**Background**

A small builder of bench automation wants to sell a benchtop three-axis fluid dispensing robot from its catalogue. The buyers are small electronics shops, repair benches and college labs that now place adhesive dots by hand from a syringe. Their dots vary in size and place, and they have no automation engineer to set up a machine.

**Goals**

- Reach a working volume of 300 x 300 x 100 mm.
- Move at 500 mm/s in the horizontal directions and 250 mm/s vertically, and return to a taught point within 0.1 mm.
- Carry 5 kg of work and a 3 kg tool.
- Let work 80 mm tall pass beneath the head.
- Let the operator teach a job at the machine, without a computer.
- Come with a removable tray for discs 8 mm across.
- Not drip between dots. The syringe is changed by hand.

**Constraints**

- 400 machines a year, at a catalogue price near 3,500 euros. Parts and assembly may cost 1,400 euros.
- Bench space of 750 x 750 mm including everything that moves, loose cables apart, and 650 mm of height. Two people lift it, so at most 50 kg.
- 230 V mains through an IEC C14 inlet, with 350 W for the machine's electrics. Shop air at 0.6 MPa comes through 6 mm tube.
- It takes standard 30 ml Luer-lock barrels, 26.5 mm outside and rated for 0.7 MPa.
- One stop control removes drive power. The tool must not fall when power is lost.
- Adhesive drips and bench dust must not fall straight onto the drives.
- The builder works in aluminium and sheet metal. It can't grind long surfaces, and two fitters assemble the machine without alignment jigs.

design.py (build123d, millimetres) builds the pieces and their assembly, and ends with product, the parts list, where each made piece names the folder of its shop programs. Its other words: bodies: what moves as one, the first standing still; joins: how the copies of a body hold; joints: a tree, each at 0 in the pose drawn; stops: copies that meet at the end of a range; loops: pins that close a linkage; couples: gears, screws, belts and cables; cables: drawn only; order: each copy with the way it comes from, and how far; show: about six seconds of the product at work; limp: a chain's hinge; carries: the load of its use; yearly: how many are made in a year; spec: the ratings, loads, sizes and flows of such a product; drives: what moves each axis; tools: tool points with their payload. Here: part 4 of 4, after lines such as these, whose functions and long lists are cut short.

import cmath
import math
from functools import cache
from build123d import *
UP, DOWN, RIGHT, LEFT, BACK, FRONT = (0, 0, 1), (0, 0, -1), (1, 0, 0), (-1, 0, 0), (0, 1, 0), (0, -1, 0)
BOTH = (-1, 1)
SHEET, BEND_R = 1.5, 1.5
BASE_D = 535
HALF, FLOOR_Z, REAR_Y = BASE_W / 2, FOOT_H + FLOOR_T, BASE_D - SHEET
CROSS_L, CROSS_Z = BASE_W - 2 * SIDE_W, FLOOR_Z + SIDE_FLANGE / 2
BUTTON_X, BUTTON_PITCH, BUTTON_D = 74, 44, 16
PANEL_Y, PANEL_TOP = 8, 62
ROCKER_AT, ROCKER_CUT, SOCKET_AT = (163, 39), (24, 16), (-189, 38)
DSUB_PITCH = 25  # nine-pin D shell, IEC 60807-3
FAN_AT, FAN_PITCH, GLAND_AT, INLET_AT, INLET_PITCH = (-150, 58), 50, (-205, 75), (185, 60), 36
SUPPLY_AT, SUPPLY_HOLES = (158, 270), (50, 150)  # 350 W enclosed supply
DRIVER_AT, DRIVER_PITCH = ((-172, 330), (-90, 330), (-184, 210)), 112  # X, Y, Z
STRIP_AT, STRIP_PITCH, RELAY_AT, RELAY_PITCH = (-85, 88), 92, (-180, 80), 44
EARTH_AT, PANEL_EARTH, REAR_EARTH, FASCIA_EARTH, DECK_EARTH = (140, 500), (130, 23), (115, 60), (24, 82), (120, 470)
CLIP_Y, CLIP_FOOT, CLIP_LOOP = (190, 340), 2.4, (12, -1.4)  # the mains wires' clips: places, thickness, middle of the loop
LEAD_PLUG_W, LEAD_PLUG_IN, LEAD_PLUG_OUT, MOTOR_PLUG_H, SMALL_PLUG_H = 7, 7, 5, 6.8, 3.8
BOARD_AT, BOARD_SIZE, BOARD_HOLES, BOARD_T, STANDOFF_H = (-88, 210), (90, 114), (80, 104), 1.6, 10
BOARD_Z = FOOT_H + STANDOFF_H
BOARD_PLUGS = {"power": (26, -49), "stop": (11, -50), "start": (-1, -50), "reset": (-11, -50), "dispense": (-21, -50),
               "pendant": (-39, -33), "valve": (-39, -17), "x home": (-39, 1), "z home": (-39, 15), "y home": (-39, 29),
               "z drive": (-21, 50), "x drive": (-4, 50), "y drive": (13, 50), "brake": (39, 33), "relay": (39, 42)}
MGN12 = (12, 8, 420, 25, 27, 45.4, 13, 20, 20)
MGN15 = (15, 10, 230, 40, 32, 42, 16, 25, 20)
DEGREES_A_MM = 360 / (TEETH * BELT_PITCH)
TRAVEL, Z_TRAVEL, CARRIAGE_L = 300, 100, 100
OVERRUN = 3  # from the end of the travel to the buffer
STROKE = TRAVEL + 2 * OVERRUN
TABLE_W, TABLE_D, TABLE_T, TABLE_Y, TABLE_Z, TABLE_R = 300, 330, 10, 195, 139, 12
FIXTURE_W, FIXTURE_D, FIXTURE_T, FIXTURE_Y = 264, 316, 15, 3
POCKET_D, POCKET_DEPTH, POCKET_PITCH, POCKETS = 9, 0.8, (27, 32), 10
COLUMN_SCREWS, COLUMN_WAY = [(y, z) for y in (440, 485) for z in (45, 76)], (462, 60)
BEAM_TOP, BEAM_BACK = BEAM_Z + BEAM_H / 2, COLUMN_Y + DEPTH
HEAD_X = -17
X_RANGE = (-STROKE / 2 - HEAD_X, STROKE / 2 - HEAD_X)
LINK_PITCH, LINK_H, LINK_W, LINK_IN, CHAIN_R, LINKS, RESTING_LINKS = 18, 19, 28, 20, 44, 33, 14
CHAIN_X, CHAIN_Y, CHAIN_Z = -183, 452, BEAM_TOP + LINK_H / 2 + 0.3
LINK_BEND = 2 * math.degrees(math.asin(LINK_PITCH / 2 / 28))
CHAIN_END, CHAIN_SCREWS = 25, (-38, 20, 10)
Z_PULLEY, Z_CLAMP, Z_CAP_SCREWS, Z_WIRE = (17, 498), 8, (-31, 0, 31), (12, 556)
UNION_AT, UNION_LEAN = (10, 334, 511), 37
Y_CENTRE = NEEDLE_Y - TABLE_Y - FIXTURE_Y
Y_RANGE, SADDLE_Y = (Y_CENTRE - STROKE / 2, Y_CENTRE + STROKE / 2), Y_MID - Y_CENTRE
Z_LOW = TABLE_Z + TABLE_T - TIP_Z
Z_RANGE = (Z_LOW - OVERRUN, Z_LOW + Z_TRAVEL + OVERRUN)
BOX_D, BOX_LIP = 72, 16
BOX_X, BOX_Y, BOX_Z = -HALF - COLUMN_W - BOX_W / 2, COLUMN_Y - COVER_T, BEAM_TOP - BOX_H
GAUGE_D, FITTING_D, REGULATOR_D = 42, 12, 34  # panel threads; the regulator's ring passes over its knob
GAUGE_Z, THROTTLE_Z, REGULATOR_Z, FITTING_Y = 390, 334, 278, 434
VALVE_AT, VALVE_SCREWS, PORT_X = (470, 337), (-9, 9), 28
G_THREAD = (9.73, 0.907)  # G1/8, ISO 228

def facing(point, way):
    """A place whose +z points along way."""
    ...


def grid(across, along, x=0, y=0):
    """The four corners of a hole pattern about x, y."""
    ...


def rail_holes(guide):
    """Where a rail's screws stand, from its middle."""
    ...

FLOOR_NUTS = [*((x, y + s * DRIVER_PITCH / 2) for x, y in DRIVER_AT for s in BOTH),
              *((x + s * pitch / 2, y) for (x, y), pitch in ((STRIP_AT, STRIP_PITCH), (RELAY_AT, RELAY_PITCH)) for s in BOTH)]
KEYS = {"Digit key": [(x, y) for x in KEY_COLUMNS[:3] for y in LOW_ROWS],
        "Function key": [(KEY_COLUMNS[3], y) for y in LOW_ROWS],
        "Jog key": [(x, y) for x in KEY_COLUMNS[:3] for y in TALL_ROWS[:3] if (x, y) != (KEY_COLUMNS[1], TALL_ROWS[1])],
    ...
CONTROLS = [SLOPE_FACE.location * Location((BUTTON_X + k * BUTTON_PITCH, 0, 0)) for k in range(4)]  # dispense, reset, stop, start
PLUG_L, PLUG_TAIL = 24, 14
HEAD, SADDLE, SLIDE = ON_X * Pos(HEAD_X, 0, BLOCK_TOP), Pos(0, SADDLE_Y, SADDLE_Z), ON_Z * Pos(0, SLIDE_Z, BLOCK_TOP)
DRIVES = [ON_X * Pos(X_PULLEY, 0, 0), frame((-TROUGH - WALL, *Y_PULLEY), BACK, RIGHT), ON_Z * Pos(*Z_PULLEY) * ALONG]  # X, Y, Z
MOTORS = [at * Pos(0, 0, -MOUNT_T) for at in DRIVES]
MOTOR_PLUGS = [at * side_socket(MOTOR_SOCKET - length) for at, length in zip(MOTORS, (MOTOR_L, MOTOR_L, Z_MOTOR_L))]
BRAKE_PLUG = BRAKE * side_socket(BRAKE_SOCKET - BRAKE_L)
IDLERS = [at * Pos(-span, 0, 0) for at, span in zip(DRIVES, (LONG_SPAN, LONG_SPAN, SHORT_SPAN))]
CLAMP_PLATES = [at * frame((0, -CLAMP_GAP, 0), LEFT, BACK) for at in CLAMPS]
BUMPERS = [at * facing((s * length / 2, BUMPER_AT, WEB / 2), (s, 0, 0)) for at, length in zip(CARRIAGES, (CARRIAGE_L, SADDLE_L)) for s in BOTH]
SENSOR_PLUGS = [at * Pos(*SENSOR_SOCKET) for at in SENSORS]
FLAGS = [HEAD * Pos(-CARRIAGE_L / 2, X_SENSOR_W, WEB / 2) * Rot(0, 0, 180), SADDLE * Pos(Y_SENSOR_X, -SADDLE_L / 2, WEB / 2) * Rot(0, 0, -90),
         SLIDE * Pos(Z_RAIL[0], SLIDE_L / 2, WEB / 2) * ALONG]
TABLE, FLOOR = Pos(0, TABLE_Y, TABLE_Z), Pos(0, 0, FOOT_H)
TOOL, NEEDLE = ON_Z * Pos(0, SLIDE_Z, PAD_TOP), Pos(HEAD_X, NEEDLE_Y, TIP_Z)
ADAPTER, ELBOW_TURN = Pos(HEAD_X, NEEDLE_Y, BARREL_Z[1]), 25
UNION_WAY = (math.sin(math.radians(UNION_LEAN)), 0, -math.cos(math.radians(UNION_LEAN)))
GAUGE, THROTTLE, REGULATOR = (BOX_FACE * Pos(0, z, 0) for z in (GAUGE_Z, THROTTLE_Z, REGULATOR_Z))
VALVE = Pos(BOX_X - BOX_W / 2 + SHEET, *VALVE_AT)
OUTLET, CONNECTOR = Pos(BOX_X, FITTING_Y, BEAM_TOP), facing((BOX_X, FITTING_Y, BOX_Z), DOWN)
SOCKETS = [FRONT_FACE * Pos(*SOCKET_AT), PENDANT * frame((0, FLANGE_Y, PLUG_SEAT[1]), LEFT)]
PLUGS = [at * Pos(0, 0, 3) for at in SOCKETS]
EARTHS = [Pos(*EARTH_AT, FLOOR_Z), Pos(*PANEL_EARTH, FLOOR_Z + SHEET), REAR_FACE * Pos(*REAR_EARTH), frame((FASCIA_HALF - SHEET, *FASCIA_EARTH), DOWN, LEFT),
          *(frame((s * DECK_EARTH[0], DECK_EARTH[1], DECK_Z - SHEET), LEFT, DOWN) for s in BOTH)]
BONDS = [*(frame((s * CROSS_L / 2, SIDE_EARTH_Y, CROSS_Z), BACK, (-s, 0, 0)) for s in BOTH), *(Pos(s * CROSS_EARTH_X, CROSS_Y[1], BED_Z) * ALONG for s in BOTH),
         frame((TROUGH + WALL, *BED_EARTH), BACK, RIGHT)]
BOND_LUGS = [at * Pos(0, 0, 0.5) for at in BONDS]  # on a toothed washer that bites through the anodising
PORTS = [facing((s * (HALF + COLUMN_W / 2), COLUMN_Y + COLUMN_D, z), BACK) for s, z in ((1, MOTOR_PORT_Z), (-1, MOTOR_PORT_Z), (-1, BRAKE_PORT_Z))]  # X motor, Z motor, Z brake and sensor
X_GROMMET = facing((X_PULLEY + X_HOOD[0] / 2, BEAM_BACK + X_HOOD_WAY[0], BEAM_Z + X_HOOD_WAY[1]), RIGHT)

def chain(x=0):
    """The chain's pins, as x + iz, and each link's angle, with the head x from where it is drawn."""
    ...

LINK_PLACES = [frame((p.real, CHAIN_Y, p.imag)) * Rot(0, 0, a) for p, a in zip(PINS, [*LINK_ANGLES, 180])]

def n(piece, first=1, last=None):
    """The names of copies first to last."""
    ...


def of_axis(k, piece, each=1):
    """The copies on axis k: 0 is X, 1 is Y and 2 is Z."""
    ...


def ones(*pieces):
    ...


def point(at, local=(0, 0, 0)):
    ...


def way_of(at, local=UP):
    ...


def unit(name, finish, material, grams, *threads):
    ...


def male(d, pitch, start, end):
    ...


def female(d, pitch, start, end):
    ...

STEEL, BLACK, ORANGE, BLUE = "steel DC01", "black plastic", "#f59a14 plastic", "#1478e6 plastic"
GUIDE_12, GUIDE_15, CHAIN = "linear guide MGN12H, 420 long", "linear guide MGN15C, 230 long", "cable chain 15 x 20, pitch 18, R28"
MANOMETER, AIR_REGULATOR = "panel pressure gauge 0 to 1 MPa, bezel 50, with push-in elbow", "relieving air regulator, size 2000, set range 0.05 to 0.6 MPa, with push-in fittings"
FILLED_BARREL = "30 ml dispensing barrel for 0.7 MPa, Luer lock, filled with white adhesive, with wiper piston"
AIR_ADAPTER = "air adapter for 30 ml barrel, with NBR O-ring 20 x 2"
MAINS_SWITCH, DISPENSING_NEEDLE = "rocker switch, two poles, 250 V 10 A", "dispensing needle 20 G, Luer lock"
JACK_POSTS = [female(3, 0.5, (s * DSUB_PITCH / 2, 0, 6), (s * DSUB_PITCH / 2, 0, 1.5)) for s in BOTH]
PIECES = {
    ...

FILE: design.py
    "Home sensor": unit("slot photo sensor with socket, NPN, 5 to 24 V 15 mA", BLACK, "PBT-GF30", 4),
    **{name: unit(CHAIN, "#1c1c1d plastic", "PA6-GF30", 4) for name in ("Chain anchor", "Chain link", "Chain end")},
    "Grommet": unit("rubber grommet 12 x 15, for sheet to 2 mm", "black rubber", "rubber", 0.7),
    "Column grommet": unit("rubber cable grommet 15 x 18", "black rubber", "rubber", 1.5), "Toothed washer": unit("toothed lock washer DIN 6798 A, M4", "zinc steel", "steel", 0.14),
    "Power supply": unit("enclosed switching power supply, 110 to 230 V in, 24 V 14.6 A 350 W", "aluminium", "aluminium", 760, *(female(4, 0.7, (x, y, 0), (x, y, 6)) for x, y in grid(*SUPPLY_HOLES))),
    "Stepper driver": unit("microstepping driver DM542, 20 to 50 V, 4.2 A peak", "black paint", "aluminium", 280),
    "Terminal strip": unit("fused terminal strip, 32 V 30 A, two rails and a common return, blade fuses 3 x 5 A and 3 x 2 A", BLACK, "PBT-GF30 V0", 60),
    "Stop relay": unit("flange-mounted relay, 24 V 1 W coil, 30 A contact with a tungsten pre-contact for 500 A of inrush", BLACK, "PBT-GF30 V0", 36),
    "Earth lug": unit("double ring terminal M4 for 1.5 mm2", "tin", "copper", 2), "Ring terminal": unit("ring terminal M4 for 1.5 mm2", "tin", "copper", 1.2),
    "Fan": unit("fan 60 x 15, 24 V 2 W", BLACK, "PBT-GF30", 40),
    "Mains inlet": unit("mains inlet IEC C14 with 5 A slow fuse", BLACK, "PA6-GF30 V0", 22),
    "Mains switch": unit(MAINS_SWITCH, BLACK, "PA6 V0", 7), "Mains rocker": unit(MAINS_SWITCH, "#cf2420 plastic", "PC V0", 2),
    "Push button": unit("stainless push button 16 mm, momentary, 24 V 2 A", "stainless steel", "stainless steel", 18, male(BUTTON_D, 1, 0, -20)),
    "Emergency stop": unit("emergency stop switch 16 mm, twist to release, two break contacts, 24 V 5 A", "#c8141e plastic", "PA6", 24, male(BUTTON_D, 1, 0, -20)),
    "Button nut": unit("panel nut M16 x 1", "nickel", "brass", 3, female(BUTTON_D, 1, 0, 3)),
    "Gland nut": unit("lock nut M12 x 1.5", BLACK, "PA6", 1, female(12, 1.5, 0, 3)),
    "Bulkhead nut": unit("panel nut M12 x 1", "nickel", "brass", 2, female(12, 1, 0, 3)),
    "Pendant socket": unit("D-sub 9 panel socket with jack posts", "nickel", "steel", 8, *JACK_POSTS, *(male(3, 0.5, (s * DSUB_PITCH / 2, 0, 0), (s * DSUB_PITCH / 2, 0, -6)) for s in BOTH)),
    "Board socket": unit("D-sub 9 right-angle board socket with jack posts", "nickel", "steel", 9, *JACK_POSTS),
    "Plug": unit("moulded D-sub 9 plug of the pendant cable", ORANGE, "PVC", 14),
    "Thumb screw": unit("D-sub thumb screw M3", ORANGE, "steel", 2, male(3, 0.5, -7, -12.5)),
    "Display": unit("display module 320 x 240, SPI, 5 V 0.4 W", "#3c3d40 plastic", "glass", 38),
    "Pilot lamp": unit("LED 3 mm on a spacer, green, 2 V 3 mA", "#3a463c plastic", "PC", 0.1),
    "Dome sheet": unit("adhesive sheet of 31 polyester key domes with carbon pills", "white plastic", "PET", 3),
    "Syringe barrel": unit(FILLED_BARREL, "clear", "PP", 11, male(11, 2.5, 27, 36)),
    "Syringe piston": unit(FILLED_BARREL, "white plastic", "HDPE", 2),
    "Adhesive": unit(FILLED_BARREL, "white plastic", "resin", 32),
    "Barrel ring": unit("rubber friction ring for 30 ml barrel", "black rubber", "rubber", 2),
    "Lock collar": unit("Luer lock collar", BLACK, "PP", 3, female(11, 2.5, 27, 36)),
    "Needle hub": unit(DISPENSING_NEEDLE, "#4a1a96 plastic", "PP", 0.3), "Needle": unit(DISPENSING_NEEDLE, "stainless steel", "stainless steel", 0.05),
    "Air adapter": unit(AIR_ADAPTER, "#128a4a plastic", "acetal (POM)", 12, female(4, 0.7, 22, 15)), "Adapter seal": unit(AIR_ADAPTER, "black rubber", "rubber", 0.3),
    "Adapter elbow": unit("barbed swivel elbow M4 for 6 x 4 tube", "nickel", "brass", 4, male(4, 0.7, 0, -6)),
    "Tube union": unit("push-in union for 6 mm tube", BLACK, "PBT-GF30", 5),
    "Gauge": unit(MANOMETER, "chrome", "steel", 70, male(42, 1.5, 0, -22)), "Gauge dial": unit(MANOMETER, "#cfdaf0 paint", "aluminium", 4),
    "Gauge pointer": unit(MANOMETER, "black paint", "aluminium", 0.2), "Gauge lens": unit(MANOMETER, "clear", "PC", 2),
    "Gauge ring": unit("knurled panel ring M42 x 1.5", "zinc steel", "steel", 16, female(42, 1.5, 0, 5)),
    "Suck-back valve": unit("panel needle valve for 4 mm tube", BLACK, "PBT-GF30", 25, male(12, 1, -SHEET, 8)),
    "Suck-back ring": unit("knurled panel ring M12 x 1", "nickel", "brass", 2, female(12, 1, 0, 2.5)),
    "Regulator": unit(AIR_REGULATOR, "#c9cbcf paint", "aluminium", 190, male(REGULATOR_D, 1, -SHEET, 7.5), female(*G_THREAD, (-PORT_X, 0, -32), (-PORT_X, 0, -24.5))),
    "Regulator knob": unit(AIR_REGULATOR, BLUE, "acetal (POM)", 14),
    "Regulator ring": unit("panel ring M34 x 1", BLUE, "acetal (POM)", 5, female(REGULATOR_D, 1, 0, 8)),
    "Solenoid valve": unit("solenoid valve 3/2, 24 V 3 W, 0.8 MPa, with push-in fittings", BLACK, "aluminium", 130,
                           *(female(3, 0.5, (0, 0, z), (7, 0, z)) for z in VALVE_SCREWS), female(5, 0.8, (22, 0, 9), (16, 0, 9))),
    "Venturi": unit("vacuum ejector with silencer, M5, for 4 mm tube", "nickel", "brass", 14, male(5, 0.8, 0, -5)),
    "Air outlet": unit("bulkhead elbow M12, 4 to 6 mm tube", "nickel", "brass", 18, male(12, 1, 0, -10)),
    "Air inlet": unit("long push-in connector G1/8 with seal, for 6 mm tube", "nickel", "brass", 36, male(*G_THREAD, 0, -6)),
    "Valve connector": unit("circular connector GX12, two poles, plug and socket", "nickel", "zinc", 16, male(12, 1, 0, -10)),
}

AXES, RAIL_SCREWS = "xyz", 2 * len(rail_holes(MGN12))
MOTOR_PARTS = [("Motor-1", "Motor rotor-1"), ("Motor-2", "Motor rotor-2"), ("Z motor-1", "Z motor rotor-1")]
BELTS, BELT_CLAMPS, HOSTS = ("Belt-1", "Belt-2", "Z belt-1"), ("Belt clamp-1", "Belt arm-1", "Belt clamp-2"), ("frame", "frame", "head")
GUIDE_BLOCKS = [n("Guide block", 1, 4), n("Guide block", 5, 8), n("Z guide block", 1, 2)]
BLOCK_BOLTS = [n("Block screw", 1, 16), n("Block screw", 17, 32), n("Block screw", 33, 40)]
RAIL_BOLTS = [of_axis(0, "Rail screw", RAIL_SCREWS), of_axis(1, "Rail screw", RAIL_SCREWS), n("Z rail screw", 1, len(rail_holes(MGN15)))]
DOWELS, BUMPER_PAIRS = [n("Dowel", 5, 6), n("Dowel", 3, 4), n("Dowel", 7, 8)], [n("Bumper", 1, 2), n("Bumper", 3, 4), []]
DOWEL_SEATS = [*n("Cross member", 1, 2), *ones("Saddle", "Saddle", "X carriage", "X carriage", "Z slide", "Z slide"), *sorted(2 * n("Cross member", 1, 2)),
               *2 * ones("Left side member", "Right side member"), *4 * ones("Beam")]
STUD_LUGS, SCREW_LUGS = n("Earth lug", 1, 3) + n("Ring terminal", 1, 3), ["Earth lug-4", "Earth lug-5", "Ring terminal-4", "Earth lug-6", "Ring terminal-5"]
ALL_KEYS = [copy for name, places in KEYS.items() for copy in n(name, 1, len(places))]
MOVING_LINKS = range(RESTING_LINKS, LINKS)
SYRINGE = ones("Syringe barrel", "Adhesive", "Syringe piston", "Barrel ring", "Lock collar", "Needle hub", "Needle", "Air adapter", "Adapter seal", "Adapter elbow")


def carried(k):
    """What rides on the guides of axis k."""
    return [*GUIDE_BLOCKS[k], *BLOCK_BOLTS[k], BELT_CLAMPS[k], *of_axis(k, "Clamp plate"), *of_axis(k, "Clamp screw", 2), *of_axis(k, "Drive screw", 2), *of_axis(k, "Flag"), *of_axis(k, "Flag screw", 2),
            *DOWELS[k], *BUMPER_PAIRS[k]]


def link_body(k):
    return f"link {k + 1}" if k in MOVING_LINKS else "frame"


def link_bends(x):
    angles = chain(x)[1]
    return {k: angles[k] - angles[k - 1] for k in MOVING_LINKS}


BODIES = {
    "frame": ["Beam-1"],
    "table": [*carried(1), *ones("Saddle", "Table", "Fixture"), *n("Table screw", 1, 4), *n("Fixture washer", 1, 10), *n("Fixture screw", 1, 10),
              *n("Fixture stop", 1, 2), *n("Stop screw", 1, 4), *n("Corner pin", 1, 4)],
    "head": [*carried(0), *ones("X carriage", "Z body", "Z rail", "Z motor", "Z brake", "Brake plug", "Z belt", "Z cover", "Z hood", "Chain end", "Tube union"), *n("Grommet", 2, 3), *RAIL_BOLTS[2],
             *(copy for piece, each in (("Motor mount", 1), ("Motor screw", 4), ("Motor plug", 1), ("Mount washer", 4), ("Mount screw", 4), ("Idler axle", 1),
                                        ("Idler screw", 1), ("Home sensor", 1), ("Sensor screw", 2), ("Sensor plug", 1)) for copy in of_axis(2, piece, each)), *n("Buffer", 1, 2),
             *n("Head screw", 1, 4), *n("Z cap", 1, 2), *n("Z cap screw", 1, 6), *n("Z cover screw", 1, 4), *n("Z hood screw", 1, 2), *n("Chain screw", 3, 4), *n("Chain nut", 1, 2)],
    "slide": [*carried(2), *ones("Z slide", "Tool plate", "Syringe holder", "Barrel screw"), *n("Tool plate screw", 1, 8), *n("Holder screw", 1, 2), *SYRINGE],
    **{f"{a} rotor": [MOTOR_PARTS[k][1], *of_axis(k, "Pulley"), *of_axis(k, "Pulley screw", 2)] for k, a in enumerate(AXES)},
    **{f"{a} idler": of_axis(k, "Idler") for k, a in enumerate(AXES)},
    **{link_body(k): n("Chain link", k + 1) for k in MOVING_LINKS}}


def put(copies, way=UP, travel=40):
    return {"put": copies, "from": way, "travel": travel}


def inward(copies, *moves):
    """Into the air box by its open back."""
    return {"put": copies, "path": [*moves, [0, BOX_D + 10, 0]]}


def group(name, *steps):
    return {"group": name, "steps": [{"put": steps[0]}, *steps[1:]]}


def plug_in(copies, at):
    return put(copies, way_of(at, RIGHT), 10)


def guide_steps(k, rails, out, along):
    return [put(rails, out), put(RAIL_BOLTS[k], out), put(GUIDE_BLOCKS[k], along, 380), put(of_axis(k, "Home sensor"), out), put(of_axis(k, "Sensor screw", 2), out)]


def drive_steps(k, *brake):
    a, out, behind = AXES[k], way_of(DRIVES[k]), way_of(DRIVES[k], DOWN)
    return [group(f"{a} motor", [*MOTOR_PARTS[k], *brake], put(of_axis(k, "Motor mount"), out), put(of_axis(k, "Motor screw", 4), behind, 110), put(of_axis(k, "Pulley"), out),
                  put(n("Pulley screw", 2 * k + 1), way_of(DRIVES[k], RIGHT), 15), put(n("Pulley screw", 2 * k + 2), way_of(DRIVES[k], BACK), 15)),
            put([f"@{a} motor"], behind, 80), put(of_axis(k, "Mount washer", 4), behind, 110), put(of_axis(k, "Mount screw", 4), behind, 110), plug_in(of_axis(k, "Motor plug"), MOTOR_PLUGS[k])]


def carriage_steps(k, carriage, out):
    a, under, end = AXES[k], way_of(CLAMP_PLATES[k], DOWN), way_of(FLAGS[k], RIGHT)
    # On the bench the endless belt gets its clamp, and the clamp its carriage; the belt is looped round the pulley and the loose idler as the carriage goes in.
    # Then the idler is screwed down, and the motor is slid in its slots against a spring balance to 45 N a run (30 on Z, whose load hangs on the shaft too)
    return [put(of_axis(k, "Idler") + of_axis(k, "Idler axle"), out, 70), {"put": [BELTS[k]], "in_place": "wound"}, put(of_axis(k, "Idler screw"), way_of(DRIVES[k]), 70),
            group(f"{a} clamp", [BELT_CLAMPS[k]], put(of_axis(k, "Clamp plate"), under), put(of_axis(k, "Clamp screw", 2), under)),
            group(f"{a} carriage", [carriage], put([f"@{a} clamp"], [-v for v in out]), put(of_axis(k, "Drive screw", 2), out), put(DOWELS[k], out),
                  put(of_axis(k, "Flag"), end), put(of_axis(k, "Flag screw", 2), end), *(put([bumper], way_of(at)) for bumper, at in zip(BUMPER_PAIRS[k], BUMPERS[2 * k:]))),
            put([f"@{a} carriage"], out, 80), put(BLOCK_BOLTS[k], out)]


def earth_steps(k):
    return [put(n("Earth stud", k), way_of(EARTHS[k - 1], DOWN)), *(put(copies, way_of(EARTHS[k - 1]), 15) for copies in (STUD_LUGS[k - 1:k], n("Toothed washer", k), n("Earth nut", k)))]


def bond_steps(*numbers):
    return [put(copies, way_of(BONDS[k - 1]), 15) for k in numbers for copies in (n("Toothed washer", len(EARTHS) + k), SCREW_LUGS[k - 1:k], n("Earth screw", k))]


def dowels(way, *numbers):
    return put([f"Dowel-{k}" for k in numbers], way)


def deck_steps(k, side):
    """Forward from under the rear panel's lip, then out from under the saddle's wing."""
    return [group(f"deck {k}", n("Deck", k), *earth_steps(4 + k)), {"put": [f"@deck {k}"], "path": [[0, -12, 0], [0, 0, 2], [12 * side, 0, 0], [0, 0, 70], [0, -540, 0]]}]


ORDER = [
    {"put": ones("Left side member")},
    *(step for k in (1, 2) for step in (group(f"cross member {k}", n("Cross member", k), dowels(UP, k), dowels(LEFT, 7 + 2 * k), dowels(RIGHT, 8 + 2 * k)), put([f"@cross member {k}"], RIGHT))),
    put(n("Frame screw", 1, 4), LEFT, 60), put(ones("Right side member"), RIGHT), put(n("Frame screw", 5, 8), RIGHT, 60), dowels(LEFT, 13, 15), dowels(RIGHT, 14, 16),
    put(n("Column grommet"), RIGHT), put(n("Column grommet", 2), LEFT), *bond_steps(1, 2, 3, 4), put(n("Wire clip", 1, 2), LEFT), put(n("Clip screw", 1, 2), LEFT),
    group("y module", ones("Y bed"), *bond_steps(5), *guide_steps(1, n("Rail", 3, 4), UP, FRONT), plug_in(n("Sensor plug", 2), SENSOR_PLUGS[1]), *drive_steps(1), *carriage_steps(1, "Saddle-1", UP),
          put(n("Bed plate"), FRONT), put(n("Bed plate screw", 1, 2), FRONT), put(ones("Y cover")), put(n("Y cover screw", 1, 2), FRONT),
          put(n("Bed plate", 2), BACK), put(n("Bed plate screw", 3, 4) + n("Y cover screw", 3, 4), BACK)),
    put(["@y module"], UP, 100), put(n("Bed screw", 1, 8), DOWN),
    group("front panel", ones("Front panel"), put(n("Panel nut", 1, 4)), *earth_steps(2), put(ones("Mains switch", "Mains rocker"), FRONT), put(ones("Pendant socket"), FRONT), put(n("Socket nut", 1, 2), BACK)),
    group("electrics", ones("Floor"), put(n("Floor nut", 1, len(FLOOR_NUTS)) + n("Standoff", 1, 4), DOWN), *earth_steps(1),
          put(ones("Power supply")), put(n("Supply screw", 1, 4), DOWN), put(n("Stepper driver", 1, 3) + ones("Terminal strip", "Stop relay")), put(n("Electrics screw", 1, len(FLOOR_NUTS))),
          put(ones("Motion board")), put(n("Board screw", 1, 4)), put(["@front panel"]), put(n("Panel screw", 1, 4), DOWN)),
    put(["@electrics"], DOWN, 60), put(n("Floor screw", 1, 6) + n("Foot", 1, 4), DOWN),
    group("x module", ones("Beam"), dowels(LEFT, 17, 19), dowels(RIGHT, 18, 20), *guide_steps(0, n("Rail", 1, 2), FRONT, LEFT), put(n("Stop block", 1, 2), FRONT), put(n("Stop block screw", 1, 4), FRONT),
          *drive_steps(0), *carriage_steps(0, "X carriage-1", FRONT), group("x hood", ones("X hood"), put(ones("Grommet"), RIGHT)), put(["@x hood"], BACK, 100), put(n("X hood screw", 1, 4), BACK)),
    # The columns get their sockets and leads on the bench
    group("left column", ones("Left column"), put(["Motor connector-2", "Brake connector-1"], BACK)), group("right column", ones("Right column"), put(ones("Motor connector"), BACK)),
    put(["@left column"], LEFT), put(n("Column screw", 1, 4), LEFT), put(["@x module"], RIGHT, 60), put(n("Column screw", 5, 8), LEFT), put(["@right column"], RIGHT), put(n("Column screw", 9, 16), RIGHT),
    plug_in(n("Sensor plug"), SENSOR_PLUGS[0]), put(n("Column cap", 1, 2)), put(n("Column cap screw", 1, 4)), put(ones("X cover"), FRONT), put(n("X cover screw", 1, 4), FRONT),
    # The base is wired while it is open from above; rear panel, decks and fascia then close it
    group("rear panel", ones("Rear panel"), *earth_steps(3), put(ones("Fan"), FRONT), put(n("Fan screw", 1, 4), BACK), put(ones("Mains inlet", "Cable gland"), BACK), put(n("Inlet screw", 1, 2), BACK),
          put(n("Inlet nut", 1, 2) + ones("Gland nut"), FRONT)),
    put(["@rear panel"], BACK), put(n("Rear screw", 1, 4), BACK), *deck_steps(1, -1), *deck_steps(2, 1), put(n("Deck screw", 1, 6)),
    group("fascia", ones("Fascia"), *earth_steps(4), put(n("Push button", 1, 3) + ones("Emergency stop"), way_of(CONTROLS[0])), put(n("Button nut", 1, 4), way_of(CONTROLS[0], DOWN))),
    {"put": ["@fascia"], "path": [[0, -4, 0], [0, 0, 80]]}, put(n("Fascia screw", 1, 2), LEFT), put(n("Fascia screw", 3, 4), RIGHT),
    group("table", ones("Table"), put(n("Fixture stop", 1, 2) + n("Corner pin", 1, 4)), put(n("Stop screw", 1, 4), DOWN)),
    put(["@table"]), put(n("Table screw", 1, 4)), put(ones("Fixture")), put(n("Fixture washer", 1, 10)), put(n("Fixture screw", 1, 10)),
    group("z module", ones("Z body"), *guide_steps(2, ones("Z rail"), FRONT, DOWN), plug_in(n("Sensor plug", 3), SENSOR_PLUGS[2]), put(n("Buffer", 1, 2), FRONT),
          *drive_steps(2, "Z brake-1"), plug_in(ones("Brake plug"), BRAKE_PLUG), put(n("Z cap"), DOWN), put(n("Z cap screw", 1, 3), DOWN), put(n("Z cap", 2)), put(n("Z cap screw", 4, 6)),
          group("z hood", ones("Z hood"), put(n("Chain nut", 1, 2), DOWN), put(n("Grommet", 2, 3)), put(ones("Chain end")), put(n("Chain screw", 3, 4))), put(["@z hood"], BACK, 120), put(n("Z hood screw", 1, 2), BACK)),
    put(["@z module"], FRONT, 130), put(n("Head screw", 1, 4), FRONT), *carriage_steps(2, "Z slide-1", FRONT), put(ones("Z cover"), FRONT), put(n("Z cover screw", 1, 4), FRONT),
    put(ones("Tool plate"), FRONT), put(n("Tool plate screw", 1, 8), FRONT), put(ones("Syringe holder"), FRONT), put(n("Holder screw", 1, 2), FRONT),
    put(ones("Chain anchor")), put(n("Chain screw", 1, 2)), *({"put": [link], "in_place": "threaded"} for link in n("Chain link", 1, LINKS)),  # it comes snapped together
    group("air box", ones("Air box"), *(inward(n("Lid nut", k + 1), [0, -10, 0], [0, 0, 40 * (-1) ** k]) for k in range(4)),
          put(ones("Air outlet")), inward(n("Bulkhead nut"), [0, 0, -35]), put(ones("Valve connector"), DOWN), inward(n("Bulkhead nut", 2), [0, 0, 30])),
    put(["@air box"], LEFT), put(n("Box screw", 1, 4), LEFT, 100),
    put(ones("Gauge", "Gauge dial", "Gauge pointer", "Gauge lens"), FRONT), put(ones("Gauge ring", "Suck-back valve"), BACK, 100), put(ones("Suck-back ring"), FRONT),
    put(ones("Regulator", "Regulator knob"), BACK, 120), put(ones("Regulator ring"), FRONT, 50), put(ones("Air inlet"), BACK, 60),
    group("valve", ones("Solenoid valve"), put(ones("Venturi"), RIGHT)), put(["@valve"], BACK), put(n("Valve screw", 1, 2), LEFT),
    put(ones("Box lid"), BACK), put(n("Lid screw", 1, 4), BACK),
    group("syringe", ones("Syringe barrel", "Adhesive", "Syringe piston"), put(ones("Needle hub", "Needle"), DOWN), put(ones("Lock collar"), DOWN),
          {**put(ones("Air adapter", "Adapter seal")), "turn": {"at": point(ADAPTER), "axis": UP, "angle": 90}}, put(ones("Adapter elbow"))),
    put(ones("Barrel ring"), FRONT), {"put": ["@syringe"], "path": [[0, 0, 135], [0, -60, 0]]}, put(ones("Barrel screw"), LEFT), put(ones("Tube union"), FRONT),
    group("hanger", ones("Hanger"), put(n("Hanger peg", 1, 2), FRONT), put(n("Peg screw", 1, 2), BACK)), put(["@hanger"], LEFT), put(n("Hanger screw", 1, 2), LEFT),
    group("pendant", ones("Pendant front"), put(ALL_KEYS + ones("Pendant handle"), BACK),
          group("pendant board", ones("Pendant board"), put(ones("Board socket"), BACK), put(ones("Display", "Dome sheet", "Pilot lamp"), FRONT)),
          put(["@pendant board"], BACK), put(ones("Pendant back"), BACK), put(n("Pendant screw", 1, 6) + n("Magnet", 1, 2), BACK), put(n("Plug", 2), DOWN), put(n("Thumb screw", 3, 4), DOWN)),
    put(["@pendant"], FRONT), put(n("Plug"), FRONT), put(n("Thumb screw", 1, 2), FRONT)]


def run(d, *points, body="frame"):
    """A cable's way through corner points, with bends of three and a half diameters."""
    p = [Vector(*q) for q in points]
    ways = [(b - a).normalized() for a, b in zip(p, p[1:])]
    marks = [(p[0], ways[0])]
    for corner, a, b in zip(p[1:], ways, ways[1:]):
        back = 3.5 * d * math.tan(math.radians(a.get_angle(b)) / 2)
        marks += [(corner - a * back, a), (corner + b * back, b)]
    return [[body, [round(v, 2) for v in at], [round(v, 3) for v in way]] for at, way in [*marks, (p[-1], ways[-1])]]


def cable(d, finish, *through):
    return {"d": d, "finish": finish, "through": [mark for part in through for mark in part]}


def wire(d, finish, *points):
    return cable(d, finish, run(d, *points))


def rise(terminal, z):
    """From a terminal straight up to the level z."""
    return terminal, (*terminal[:2], z)


def drop(terminal, z):
    return rise(terminal, z)[::-1]


def in_chain(y):
    """Marks in the middle of each link that bends."""
    return [[link_body(k), point(LINK_PLACES[k], (LINK_PITCH / 2, 0, CHAIN_Y - y)), way_of(LINK_PLACES[k], RIGHT)] for k in range(RESTING_LINKS - 1, LINKS)]


def header(name):
    return BOARD_AT[0] + BOARD_PLUGS[name][0], BOARD_AT[1] + BOARD_PLUGS[name][1], BOARD_Z + BOARD_T


def driver_port(k, kind):
    return DRIVER_AT[k][0] + 31, DRIVER_AT[k][1] + {"signal": -29, "power": 8, "motor": 32}[kind], FLOOR_Z + 22


def strip(pair, row, pole=0):
    return STRIP_AT[0] + 30 - 20 * pair + pole, STRIP_AT[1] + 6 * row, FLOOR_Z + 12


def supply(x):
    return SUPPLY_AT[0] + x, SUPPLY_AT[1] - 100, FLOOR_Z + 16


def control(k, depth):
    """Out of the back of a button, and a little further."""
    return point(CONTROLS[k], (0, 0, -depth)), point(CONTROLS[k], (0, 0, -depth - 16))


def lead(plug, out=0):
    """At the back of a plug, or further out."""
    return point(plug, (LEAD_PLUG_OUT + out, 0, 0))


def lug(at, side, out=0):
    """At one end of an earth lug, or further out."""
    return point(at, (side * (16 + out), 0, 3))


def port(k, z, aside=0):
    """On the axis of a column's connector: -10 is the back of its socket and 24 the back of its plug."""
    x, y, height = point(PORTS[k], (0, 0, z))
    return x + aside, y, height


def to_head(d, lane, x, z, k, aside=0):
    """From a column's connector along the back of the beam, up through its notch and through the chain."""
    return [*run(d, port(k, 24, aside), port(k, 42 + 4 * aside, aside), (x, port(k, 42 + 4 * aside)[1], port(k, 0)[2]), (x, BEAM_BACK + 24, z), (x, lane, z), (x, lane, CHAIN_Z),
                 (CHAIN_X + LINK_PITCH, lane, CHAIN_Z)), *in_chain(lane)]


def in_box(x, y, z):
    return BOX_X + x, y, z


LIVE, NEUTRAL, EARTH, GREY, SHEATH, POWER, TUBE = "brown plastic", "blue plastic", "#6fae2b plastic", "grey plastic", "black rubber", "red plastic", "#eef0f2 plastic"
POLES = ((-2, POWER), (2, BLACK))

CHAIN_MOUTH, TOP_RUN = HEAD_X + CHAIN_END, CHAIN_Z + 2 * CHAIN_R
TUBE_LANE, SENSOR_LANE, MOTOR_LANE, BRAKE_LANE = 446, 452.5, 456.2, 460
MAINS_X, MAINS_Z = CROSS_L / 2 - CLIP_LOOP[1], CROSS_Z + CLIP_LOOP[0]
ELBOW_WAY = way_of(Rot(0, 0, ELBOW_TURN), LEFT)

# Supply rails:
#   230 V, 2 A: fused inlet, both poles of the rocker, power supply. Earth goes from the inlet to the floor stud, and on to the supply, both panels, the fascia,
#     both side members, the rear cross member, the Y bed and both decks.
#   24 V, 14.6 A: supply to the terminal strip's first rail; 2 A fuses feed the motion board (0.6 A) and the fan (0.1 A).
#   24 V behind the stop button's first contact, 0.25 A: the stop relay's coil and the Z brake's coil, each switched by a transistor on the board.
#   24 V switched, 10 A: the stop relay feeds the second rail; from it a 5 A fuse each feeds the three drivers (4.2 A peak a phase),
#     and a 2 A fuse the solenoid (0.13 A), through the board.
#   5 V, 0.5 A and 3.3 V, 0.1 A: made on the motion board, for its logic, the drivers' inputs, the home sensors and the pendant.
# The pendant's cable is wired pin to pin: 9 is 5 V, 5 its return, 2 the data to the pendant and 3 the data from it.
# Each motor has a four-core 0.75 mm2 cable to its own driver, and each driver a step, direction and enable cable from the board.
# The board reads three home sensors, three buttons, the stop button's second contact and the voltage of the second rail. There are no encoders.
# The stop button drops relay and brake by its own contact. The board closes the relay only when Reset is pressed and it has seen the second rail dead,
# so a welded contact shows; it lifts the brake only while that rail is up and the Z driver is enabled, so Z also stays put when the mains fails.
# The X motor's lead and the chain's loom unplug at both ends, and can be changed with the base shut.
# A 24 V or signal cable holds all its cores, and a hose its bore; the plugs on board and drivers and the ties on the floor and at both ends of the chain aren't drawn
CABLES = [
    wire(2.5, LIVE, (191, BASE_D - 22, 66), (191, 485, 66), (MAINS_X, 420, MAINS_Z + 1.25), (MAINS_X, 75, MAINS_Z + 1.25), (169, 58, 43), (169, PANEL_Y + 18, 43)),
    wire(2.5, NEUTRAL, (179, BASE_D - 22, 66), (179, 485, 66), (MAINS_X, 400, MAINS_Z - 1.25), (MAINS_X, 86, MAINS_Z - 1.25), (157, 64, 43), (157, PANEL_Y + 18, 43)),
    wire(2.5, LIVE, (169, PANEL_Y + 18, 35), (169, 75, 35), (205, 120, 58), *drop(supply(47), 58)),
    wire(2.5, NEUTRAL, (157, PANEL_Y + 18, 35), (157, 75, 35), (195, 120, 58), *drop(supply(37), 58)),
    wire(2.5, EARTH, (185, BASE_D - 22, 52), (185, EARTH_AT[1], 52), (185, EARTH_AT[1], 25), (EARTH_AT[0] + 16, EARTH_AT[1], 25)),
    wire(2.5, EARTH, point(EARTHS[2], (16, 0, 3)), point(EARTHS[2], (45, 0, 3)), (176, EARTH_AT[1] + 3, 45), (176, EARTH_AT[1] + 1, 26), (EARTH_AT[0] + 16, EARTH_AT[1] + 1, 26)),
    wire(2.5, EARTH, (EARTH_AT[0] - 16, EARTH_AT[1], 25), (100, EARTH_AT[1], 25), (100, 450, 58), (185, 390, 58), *drop(supply(27), 58)),
    wire(2.5, EARTH, (PANEL_EARTH[0] - 16, PANEL_EARTH[1], 26.5), (PANEL_EARTH[0] - 26, PANEL_EARTH[1], 26.5), (PANEL_EARTH[0] - 26, 80, 26.5), (170, 135, 58), *drop(supply(25), 58)),
    wire(2.5, EARTH, point(EARTHS[3], (16, 0, 3)), point(EARTHS[3], (30, 0, 3)), (238, 30, 26.5), (165, 30, 26.5), (PANEL_EARTH[0] + 16, PANEL_EARTH[1], 26.5)),
    wire(2.5, EARTH, lug(EARTHS[0], -1), lug(EARTHS[0], -1, 14), (110, 520, 27), lug(BOND_LUGS[1], 1, 39), lug(BOND_LUGS[1], 1)),
    *(wire(2.5, EARTH, lug(side, -1), lug(side, -1, 11), lug(cross, 1, 14), lug(cross, 1)) for side, cross in zip(BOND_LUGS[:2], BOND_LUGS[2:4])),
    wire(2.5, EARTH, lug(BOND_LUGS[3], -1), lug(BOND_LUGS[3], -1, 10), lug(BOND_LUGS[4], 1, 18), lug(BOND_LUGS[4], 1)),
    wire(2.5, EARTH, lug(BOND_LUGS[0], 1), lug(BOND_LUGS[0], 1, 14), (-180, 495, 60), lug(EARTHS[4], 1, 25), lug(EARTHS[4], 1)),
    wire(2.5, EARTH, lug(EARTHS[2], -1), lug(EARTHS[2], -1, 14), lug(EARTHS[5], 1, 19), lug(EARTHS[5], 1)),
    wire(5, POWER, *rise(supply(-35), 62), (45, 58, 62), (-30, 58, 62), *drop(strip(0, -1), 62)),
    wire(3, POWER, *rise(header("relay"), 58), (-60, 190, 68), *drop((RELAY_AT[0], RELAY_AT[1] + 9, FLOOR_Z + 24), 74)),
    *(wire(1.5, colour, *rise(strip(2, -1, s), 70), (-238 + s, 130, 76), (-238 + s, 420, 76), (FAN_AT[0] + s, 470, 86.5), (FAN_AT[0] + s, REAR_Y - 15, 86.5)) for s, colour in POLES),
    wire(5, POWER, *rise(strip(3, -1), 66), *drop((*RELAY_AT, FLOOR_Z + 24), 66)),
    wire(3.5, POWER, *rise(strip(1, 1), 56), *drop(header("power"), 56)),
    *(wire(4, POWER, *rise(strip(pair, 1), z), *drop(driver_port(k, "power"), z)) for k, pair, z in ((0, 2, 80), (1, 0, 75), (2, 3, 75))),
    *(wire(3.5, GREY, *rise(header(f"{a} drive"), z), *drop(driver_port(k, "signal"), z)) for k, (a, z) in enumerate(zip(AXES, (64, 62, 68)))),
    *(wire(d, GREY, *control(k, depth), (30, y, z), (-40, y, z), *drop(header(name), z))
      for name, d, k, depth, y, z in (("dispense", 2.5, 0, 24, 47, 69), ("reset", 2.5, 1, 24, 51, 69), ("start", 2.5, 3, 24, 66, 69), ("stop", 3.5, 2, 34, 63, 52))),
    wire(3.5, GREY, point(SOCKETS[0], (0, 0, -9)), (SOCKET_AT[0], 45, SOCKET_AT[1]), (-215, 70, 52), (-190, 140, 62), *drop(header("pendant"), 62)),
    wire(4.5, SHEATH, lead(MOTOR_PLUGS[1]), lead(MOTOR_PLUGS[1], 17), (-128, 508, 80), (-128, 430, 76), (-85, 395, 70), *drop(driver_port(1, "motor"), 70)),
    wire(2.5, GREY, lead(SENSOR_PLUGS[1]), lead(SENSOR_PLUGS[1], 10), (*lead(SENSOR_PLUGS[1], 10)[:2], 68), (-45, 290, 68), *drop(header("y home"), 71)),
    # From the base up the columns, behind the beam's screws
    wire(4.5, SHEATH, *rise(driver_port(0, "motor"), 64), (-38, 381, 64), (-38, 381, 29), (70, 381, 29), (90, 400, 62), (215, COLUMN_WAY[0], 62), (276, COLUMN_WAY[0], 62), (274, 468, 140), port(0, -37), port(0, -10)),
    wire(4.5, SHEATH, *rise(driver_port(2, "motor"), 68), (-228, 300, 68), (-228, 465, 63), (-276, 465, 63), (-274, 468, 140), port(1, -37), port(1, -10)),
    wire(2.5, GREY, *rise(header("z home"), 72), (-234, 300, 72), (-234, 461, 56), (-277, 461, 56), (-279, 461, 100), (-280, 475, 140), port(2, -30, -4), port(2, -10, -1.3)),
    wire(2.5, GREY, *rise(header("brake"), 76), (-160, 262, 78), (-243, 300, 70), (-241, 465.5, 57), (-280.3, 465.5, 57), (-280.3, 467, 90), (-275, 476, 130), port(2, -29, 1.3), port(2, -10, 1.3)),
    wire(2.5, GREY, *rise(header("x home"), 62), (-225, 300, 62), (-238, 457, 58), (-277, 457, 58), (-277, 457, 100), (-277, lead(SENSOR_PLUGS[0])[1], 140), lead(SENSOR_PLUGS[0], 29), lead(SENSOR_PLUGS[0])),
    # From the columns' connectors to the X motor and the head
    wire(4.5, SHEATH, port(0, 24), port(0, 58), point(X_GROMMET, (0, 0, 16)), point(X_GROMMET), lead(MOTOR_PLUGS[0], 19), lead(MOTOR_PLUGS[0])),
    cable(4.5, SHEATH, to_head(4.5, MOTOR_LANE, -205, 424, 1),
          run(4.5, (CHAIN_MOUTH - 6, MOTOR_LANE, TOP_RUN), (lead(MOTOR_PLUGS[2])[0], MOTOR_LANE, TOP_RUN), lead(MOTOR_PLUGS[2]), body="head")),
    cable(2.5, GREY, to_head(2.5, BRAKE_LANE, -199, 428, 2, -1.3),
          run(2.5, (CHAIN_MOUTH - 6, BRAKE_LANE, TOP_RUN), (lead(BRAKE_PLUG)[0], BRAKE_LANE, TOP_RUN), *drop(lead(BRAKE_PLUG), TOP_RUN), body="head")),
    cable(2.5, GREY, to_head(2.5, SENSOR_LANE, -195, 428, 2, 1.3),
          run(2.5, (CHAIN_MOUTH - 6, SENSOR_LANE, TOP_RUN), (HEAD_X - 20, SENSOR_LANE, TOP_RUN + 2), (HEAD_X - 20, 424, Z_WIRE[1]), (HEAD_X + Z_WIRE[0], 424, Z_WIRE[1]),
              (HEAD_X + Z_WIRE[0], lead(SENSOR_PLUGS[2])[1], Z_WIRE[1]), lead(SENSOR_PLUGS[2], 9.5), lead(SENSOR_PLUGS[2]), body="head")),
    cable(4.5, SHEATH, [["frame", point(CONNECTOR, (0, 0, 24)), DOWN], ["frame", (-301, 470, 165), (0.4, 0.6, -0.7)], ["frame", (-275, 550, 115), (0.7, 0.65, -0.3)], ["frame", (-218, 595, 88), (0.8, -0.2, -0.55)]],
          run(4.5, (GLAND_AT[0], BASE_D + 26, GLAND_AT[1]), (GLAND_AT[0], 400, GLAND_AT[1]), (-170, 260, 84), *drop(header("valve"), 84))),
    *(wire(1.5, colour, in_box(s, FITTING_Y, BOX_Z + 10), in_box(s, FITTING_Y, 251), in_box(s, VALVE_AT[0] + s, 251), in_box(s, VALVE_AT[0] + s, 300), point(VALVE, (21.5, s, -37))) for s, colour in POLES),
    cable(5, ORANGE, [["frame", point(PLUGS[1], (0, 0, PLUG_L + PLUG_TAIL)), DOWN], ["frame", (222.5, 161, 103), (0.42, -0.9, -0.03)], ["frame", (239, 90, 104.2), FRONT], ["frame", (240, 32, 104.5), (0, -1, -0.1)],
                      ["frame", (242, -3, 68), (0, -0.45, -0.9)], ["frame", (240, -14, 22), (0, -0.3, -0.95)], ["frame", (236, -45, 2.5), (-0.2, -1, 0)], ["frame", (150, -125, 2.5), LEFT],
                      ["frame", (-150, -125, 2.5), LEFT], ["frame", (-194, -78, 8), (0, 0.85, 0.5)], ["frame", point(PLUGS[0], (0, 0, PLUG_L + PLUG_TAIL)), BACK]]),
    # Air: the inlet's tee to the suck-back valve; regulator to gauge and solenoid; suck-back valve to the venturi on the solenoid's exhaust; solenoid to the syringe
    wire(4, BLUE, point(REGULATOR, (-PORT_X, 16, -17)), point(THROTTLE, (-PORT_X - 0.5, 0, -17)), point(THROTTLE, (-14, 0, -17))),
    wire(4, BLUE, point(REGULATOR, (0, 28, -31)), point(GAUGE, (0, -12, -31))),
    wire(4, BLUE, point(REGULATOR, (PORT_X, 0, -32)), in_box(PORT_X, VALVE_AT[0], REGULATOR_Z), in_box(PORT_X, VALVE_AT[0], VALVE_AT[1] - 9), point(VALVE, (32, 0, -9))),
    wire(4, BLUE, point(THROTTLE, (14, 0, -17)), point(THROTTLE, (32, 0, -17)), in_box(32, VALVE_AT[0], VALVE_AT[1] + 9), point(VALVE, (53, 0, 9))),
    wire(4, BLUE, point(VALVE, (11, 0, 23)), point(VALVE, (11, 0, 40)), in_box(0, VALVE_AT[0], 405), in_box(0, VALVE_AT[0], BEAM_TOP - 15), point(OUTLET, (0, 5, -15))),
    cable(6, TUBE, [["frame", point(OUTLET, (0, 0, 8)), UP], ["frame", (-312, 436, 483), (0.8, 0, 0.6)], ["frame", (-277, 440, 489), (1, 0.1, -0.05)], ["frame", (-210, TUBE_LANE, 467), (0.92, 0, -0.39)],
                    ["frame", (CHAIN_X + LINK_PITCH / 2, TUBE_LANE, CHAIN_Z + 2), (1, 0, -0.1)]], in_chain(TUBE_LANE),
          [["head", (HEAD_X - 18, TUBE_LANE, TOP_RUN), LEFT], ["head", (HEAD_X - 43, 436, 562), (-0.1, -0.55, 0.8)], ["head", (HEAD_X - 43, 408, 576.5), FRONT], ["head", (HEAD_X - 42, 360, 576.5), (0.3, -1, -0.1)],
           ["head", (HEAD_X - 12, 336, 555), (0.75, -0.1, -0.65)], ["head", point(facing(UNION_AT, UNION_WAY), (0, 0, -12)), UNION_WAY]]),
    cable(6, TUBE, [["head", point(facing(UNION_AT, UNION_WAY), (0, 0, 12)), UNION_WAY], ["slide", (12, 318, 412), (-0.85, -0.1, -0.5)], ["slide", (-17, 297, 391), (0, -0.9, -0.45)], ["slide", (15, 270, 378), RIGHT],
                    ["slide", (46, 301, 384), (0, 0.95, 0.3)], ["slide", (19, 329, 392), (-1, 0, -0.25)], ["slide", point(ADAPTER * Rot(0, 0, ELBOW_TURN), (6, 0, 26.5)), ELBOW_WAY]])]


def programme(*moves):
    steps, here, drawn = [], (0, 0, 0), link_bends(0)
    for *there, seconds in moves:
        count = max(math.ceil(abs(there[0] - here[0]) / LINK_PITCH), 1)
        for k in range(1, count + 1):
            x, y, z = (round(a + (b - a) * k / count, 2) for a, b in zip(here, there))
            steps.append({"move": {"x": x, "y": y, "z": z, **{link_body(j): round(bend - drawn[j], 3) for j, bend in link_bends(x).items()}}, "seconds": seconds / count, "steady": count > 1})
        here = there
    return steps


def dot(column, row, seconds):
    """To a nest, counted from the fixture's middle, and down to 0.4 above its floor."""
    x, y, floor = column * POCKET_PITCH[0] - HEAD_X, Y_CENTRE - row * POCKET_PITCH[1], Z_LOW + FIXTURE_T - POCKET_DEPTH
    return [(x, y, floor + 9, seconds), (x, y, floor + 0.4, 0.2), (x, y, floor + 9, 0.2)]


product = {
    "name": "Benchtop three-axis fluid dispensing robot",
    "yearly": 400,
    "pieces": PIECES,
    "bodies": BODIES,
    "joins": [
        # Self-clinching nuts, studs and standoffs lock by the sheet that flows into their grooves
        *([nut, sheet, "press"] for sheet, nuts in (("Floor-1", n("Floor nut", 1, len(FLOOR_NUTS)) + n("Standoff", 1, 4) + n("Earth stud")), ("Front panel-1", n("Panel nut", 1, 4) + n("Earth stud", 2)),
                                                    ("Rear panel-1", n("Earth stud", 3)), ("Fascia-1", n("Earth stud", 4)), ("Deck-1", n("Earth stud", 5)), ("Deck-2", n("Earth stud", 6)),
                                                    ("Z hood-1", n("Chain nut", 1, 2)), ("Air box-1", n("Lid nut", 1, 4))) for nut in nuts),
        *([f"Dowel-{k}", seat, "press"] for k, seat in enumerate(DOWEL_SEATS, 1)),
        ["Gauge pointer-1", "Gauge-1", "press"],  # on its arbor, which is drawn as part of the case
        *([f"Motor plug-{k}", case, "snap"] for k, (case, _) in enumerate(MOTOR_PARTS, 1)), ["Brake plug-1", "Z brake-1", "snap"],
        *([f"Sensor plug-{k}", f"Home sensor-{k}", "snap"] for k in (1, 2, 3)),
        ["Syringe barrel-1", "Syringe holder-1", "clamp"],
        ["Mains switch-1", "Front panel-1", "snap"],
        ["Syringe piston-1", "Syringe barrel-1", "press"], ["Barrel ring-1", "Syringe barrel-1", "press"],  # both grip the barrel and slide along it
        ["Adapter seal-1", "Syringe barrel-1", "press"],  # its friction keeps the adapter's hooks turned under the barrel's ears, which take the air's push
        ["Board socket-1", "Pendant board-1", "solder"], ["Display-1", "Pendant board-1", "solder"], ["Pilot lamp-1", "Pendant board-1", "solder"], ["Dome sheet-1", "Pendant board-1", "glue"],
        *([magnet, other, how] for magnet in n("Magnet", 1, 2) for other, how in (("Pendant back-1", "glue"), ("Hanger-1", "magnet")))],
    "joints": [
        {"name": "y", "type": "slide", "on": "frame", "moves": "table", "at": point(SADDLE), "axis": BACK, "range": Y_RANGE},
        {"name": "x", "type": "slide", "on": "frame", "moves": "head", "at": point(HEAD), "axis": RIGHT, "range": X_RANGE},
        {"name": "z", "type": "slide", "on": "head", "moves": "slide", "at": point(SLIDE), "axis": UP, "range": Z_RANGE},
        *({"name": f"{a} {part}", "type": "hinge", "on": HOSTS[k], "moves": f"{a} {part}", "at": point(at), "axis": way_of(at)}
          for k, a in enumerate(AXES) for part, at in (("rotor", MOTORS[k]), ("idler", IDLERS[k]))),
        *({"name": link_body(k), "type": "hinge", "on": link_body(k - 1), "moves": link_body(k), "at": point(LINK_PLACES[k]), "axis": FRONT,
           "range": [round(-2 * (k > RESTING_LINKS) - bend, 2), round(LINK_BEND - bend, 2)], "limp": True} for k, bend in link_bends(0).items())],
    "loops": [{"between": [link_body(LINKS - 1), "head"], "at": point(LINK_PLACES[-1]), "axis": FRONT}],
    "stops": [{"joint": a, "at": end, "between": [moving, fixed]} for a, ends, movers, stays in (
        ("x", X_RANGE, BUMPER_PAIRS[0], n("Stop block", 1, 2)), ("y", Y_RANGE, BUMPER_PAIRS[1], n("Bed plate", 1, 2)), ("z", Z_RANGE, 2 * ones("Z slide"), n("Buffer", 1, 2)))
        for end, moving, fixed in zip(ends, movers, stays)],
    "couples": [couple for k, a in enumerate(AXES) for couple in (
        {"follows": f"{a} rotor", "drive": a, "ratio": DEGREES_A_MM * (1 if a == "z" else -1), "between": [f"Pulley-{k + 1}", BELT_CLAMPS[k]], "belt": BELTS[k]},
        {"follows": f"{a} idler", "drive": f"{a} rotor", "between": [f"Idler-{k + 1}", f"Pulley-{k + 1}"], "belt": BELTS[k]})],
    # Thrust at the 9.55 mm pitch radius: running torque at top speed on 24 V, and holding torque
    "drives": [{"joint": a, "by": list(MOTOR_PARTS[k]), "rated": rated, "peak": peak, "speed": speed, "brake": a == "z"}
               for k, (a, rated, peak, speed) in enumerate((("x", 85, 195, 500), ("y", 85, 195, 500), ("z", 80, 125, 250)))],
    "tools": [{"on": "Needle-1", "at": point(NEEDLE), "payload_kg": 3}, {"on": "Fixture-1", "at": point(TABLE, (0, 0, TABLE_T + FIXTURE_T)), "payload_kg": 5}],
    "carries": [{"on": ["Fixture-1"], "newtons": 50}, {"on": ["Tool plate-1"], "newtons": 30}],
    "cables": CABLES,
    "order": ORDER,
    "show": programme(*dot(-3.5, 4.5, 0.6), *dot(3.5, 4.5, 0.6), *dot(3.5, -4.5, 0.8), *dot(-3.5, -4.5, 0.6), *dot(-0.5, -0.5, 0.5), (0, Y_CENTRE, 40, 0.4), (0, 0, 0, 0.5)),
    "spec": {"grams": 42000, "volts": 230, "watts": 350, "mates": [["Motor mount-1", "NEMA 23"]],
             "flows": [{"of": "air", "bar": 6, "in": point(ADAPTER * Rot(0, 0, ELBOW_TURN), (10.5, 0, 26.5)), "out": point(ADAPTER, (0, 0, -20)), "bore": 2}],
             "work": [{"drive": a, "by": "motor", "out": a, "travel": travel, "newtons": newtons, "rated": rated} for a, travel, newtons, rated in (("x", STROKE, 45, 85), ("y", STROKE, 50, 85), ("z", Z_TRAVEL + 2 * OVERRUN, 30, 80))]},
}
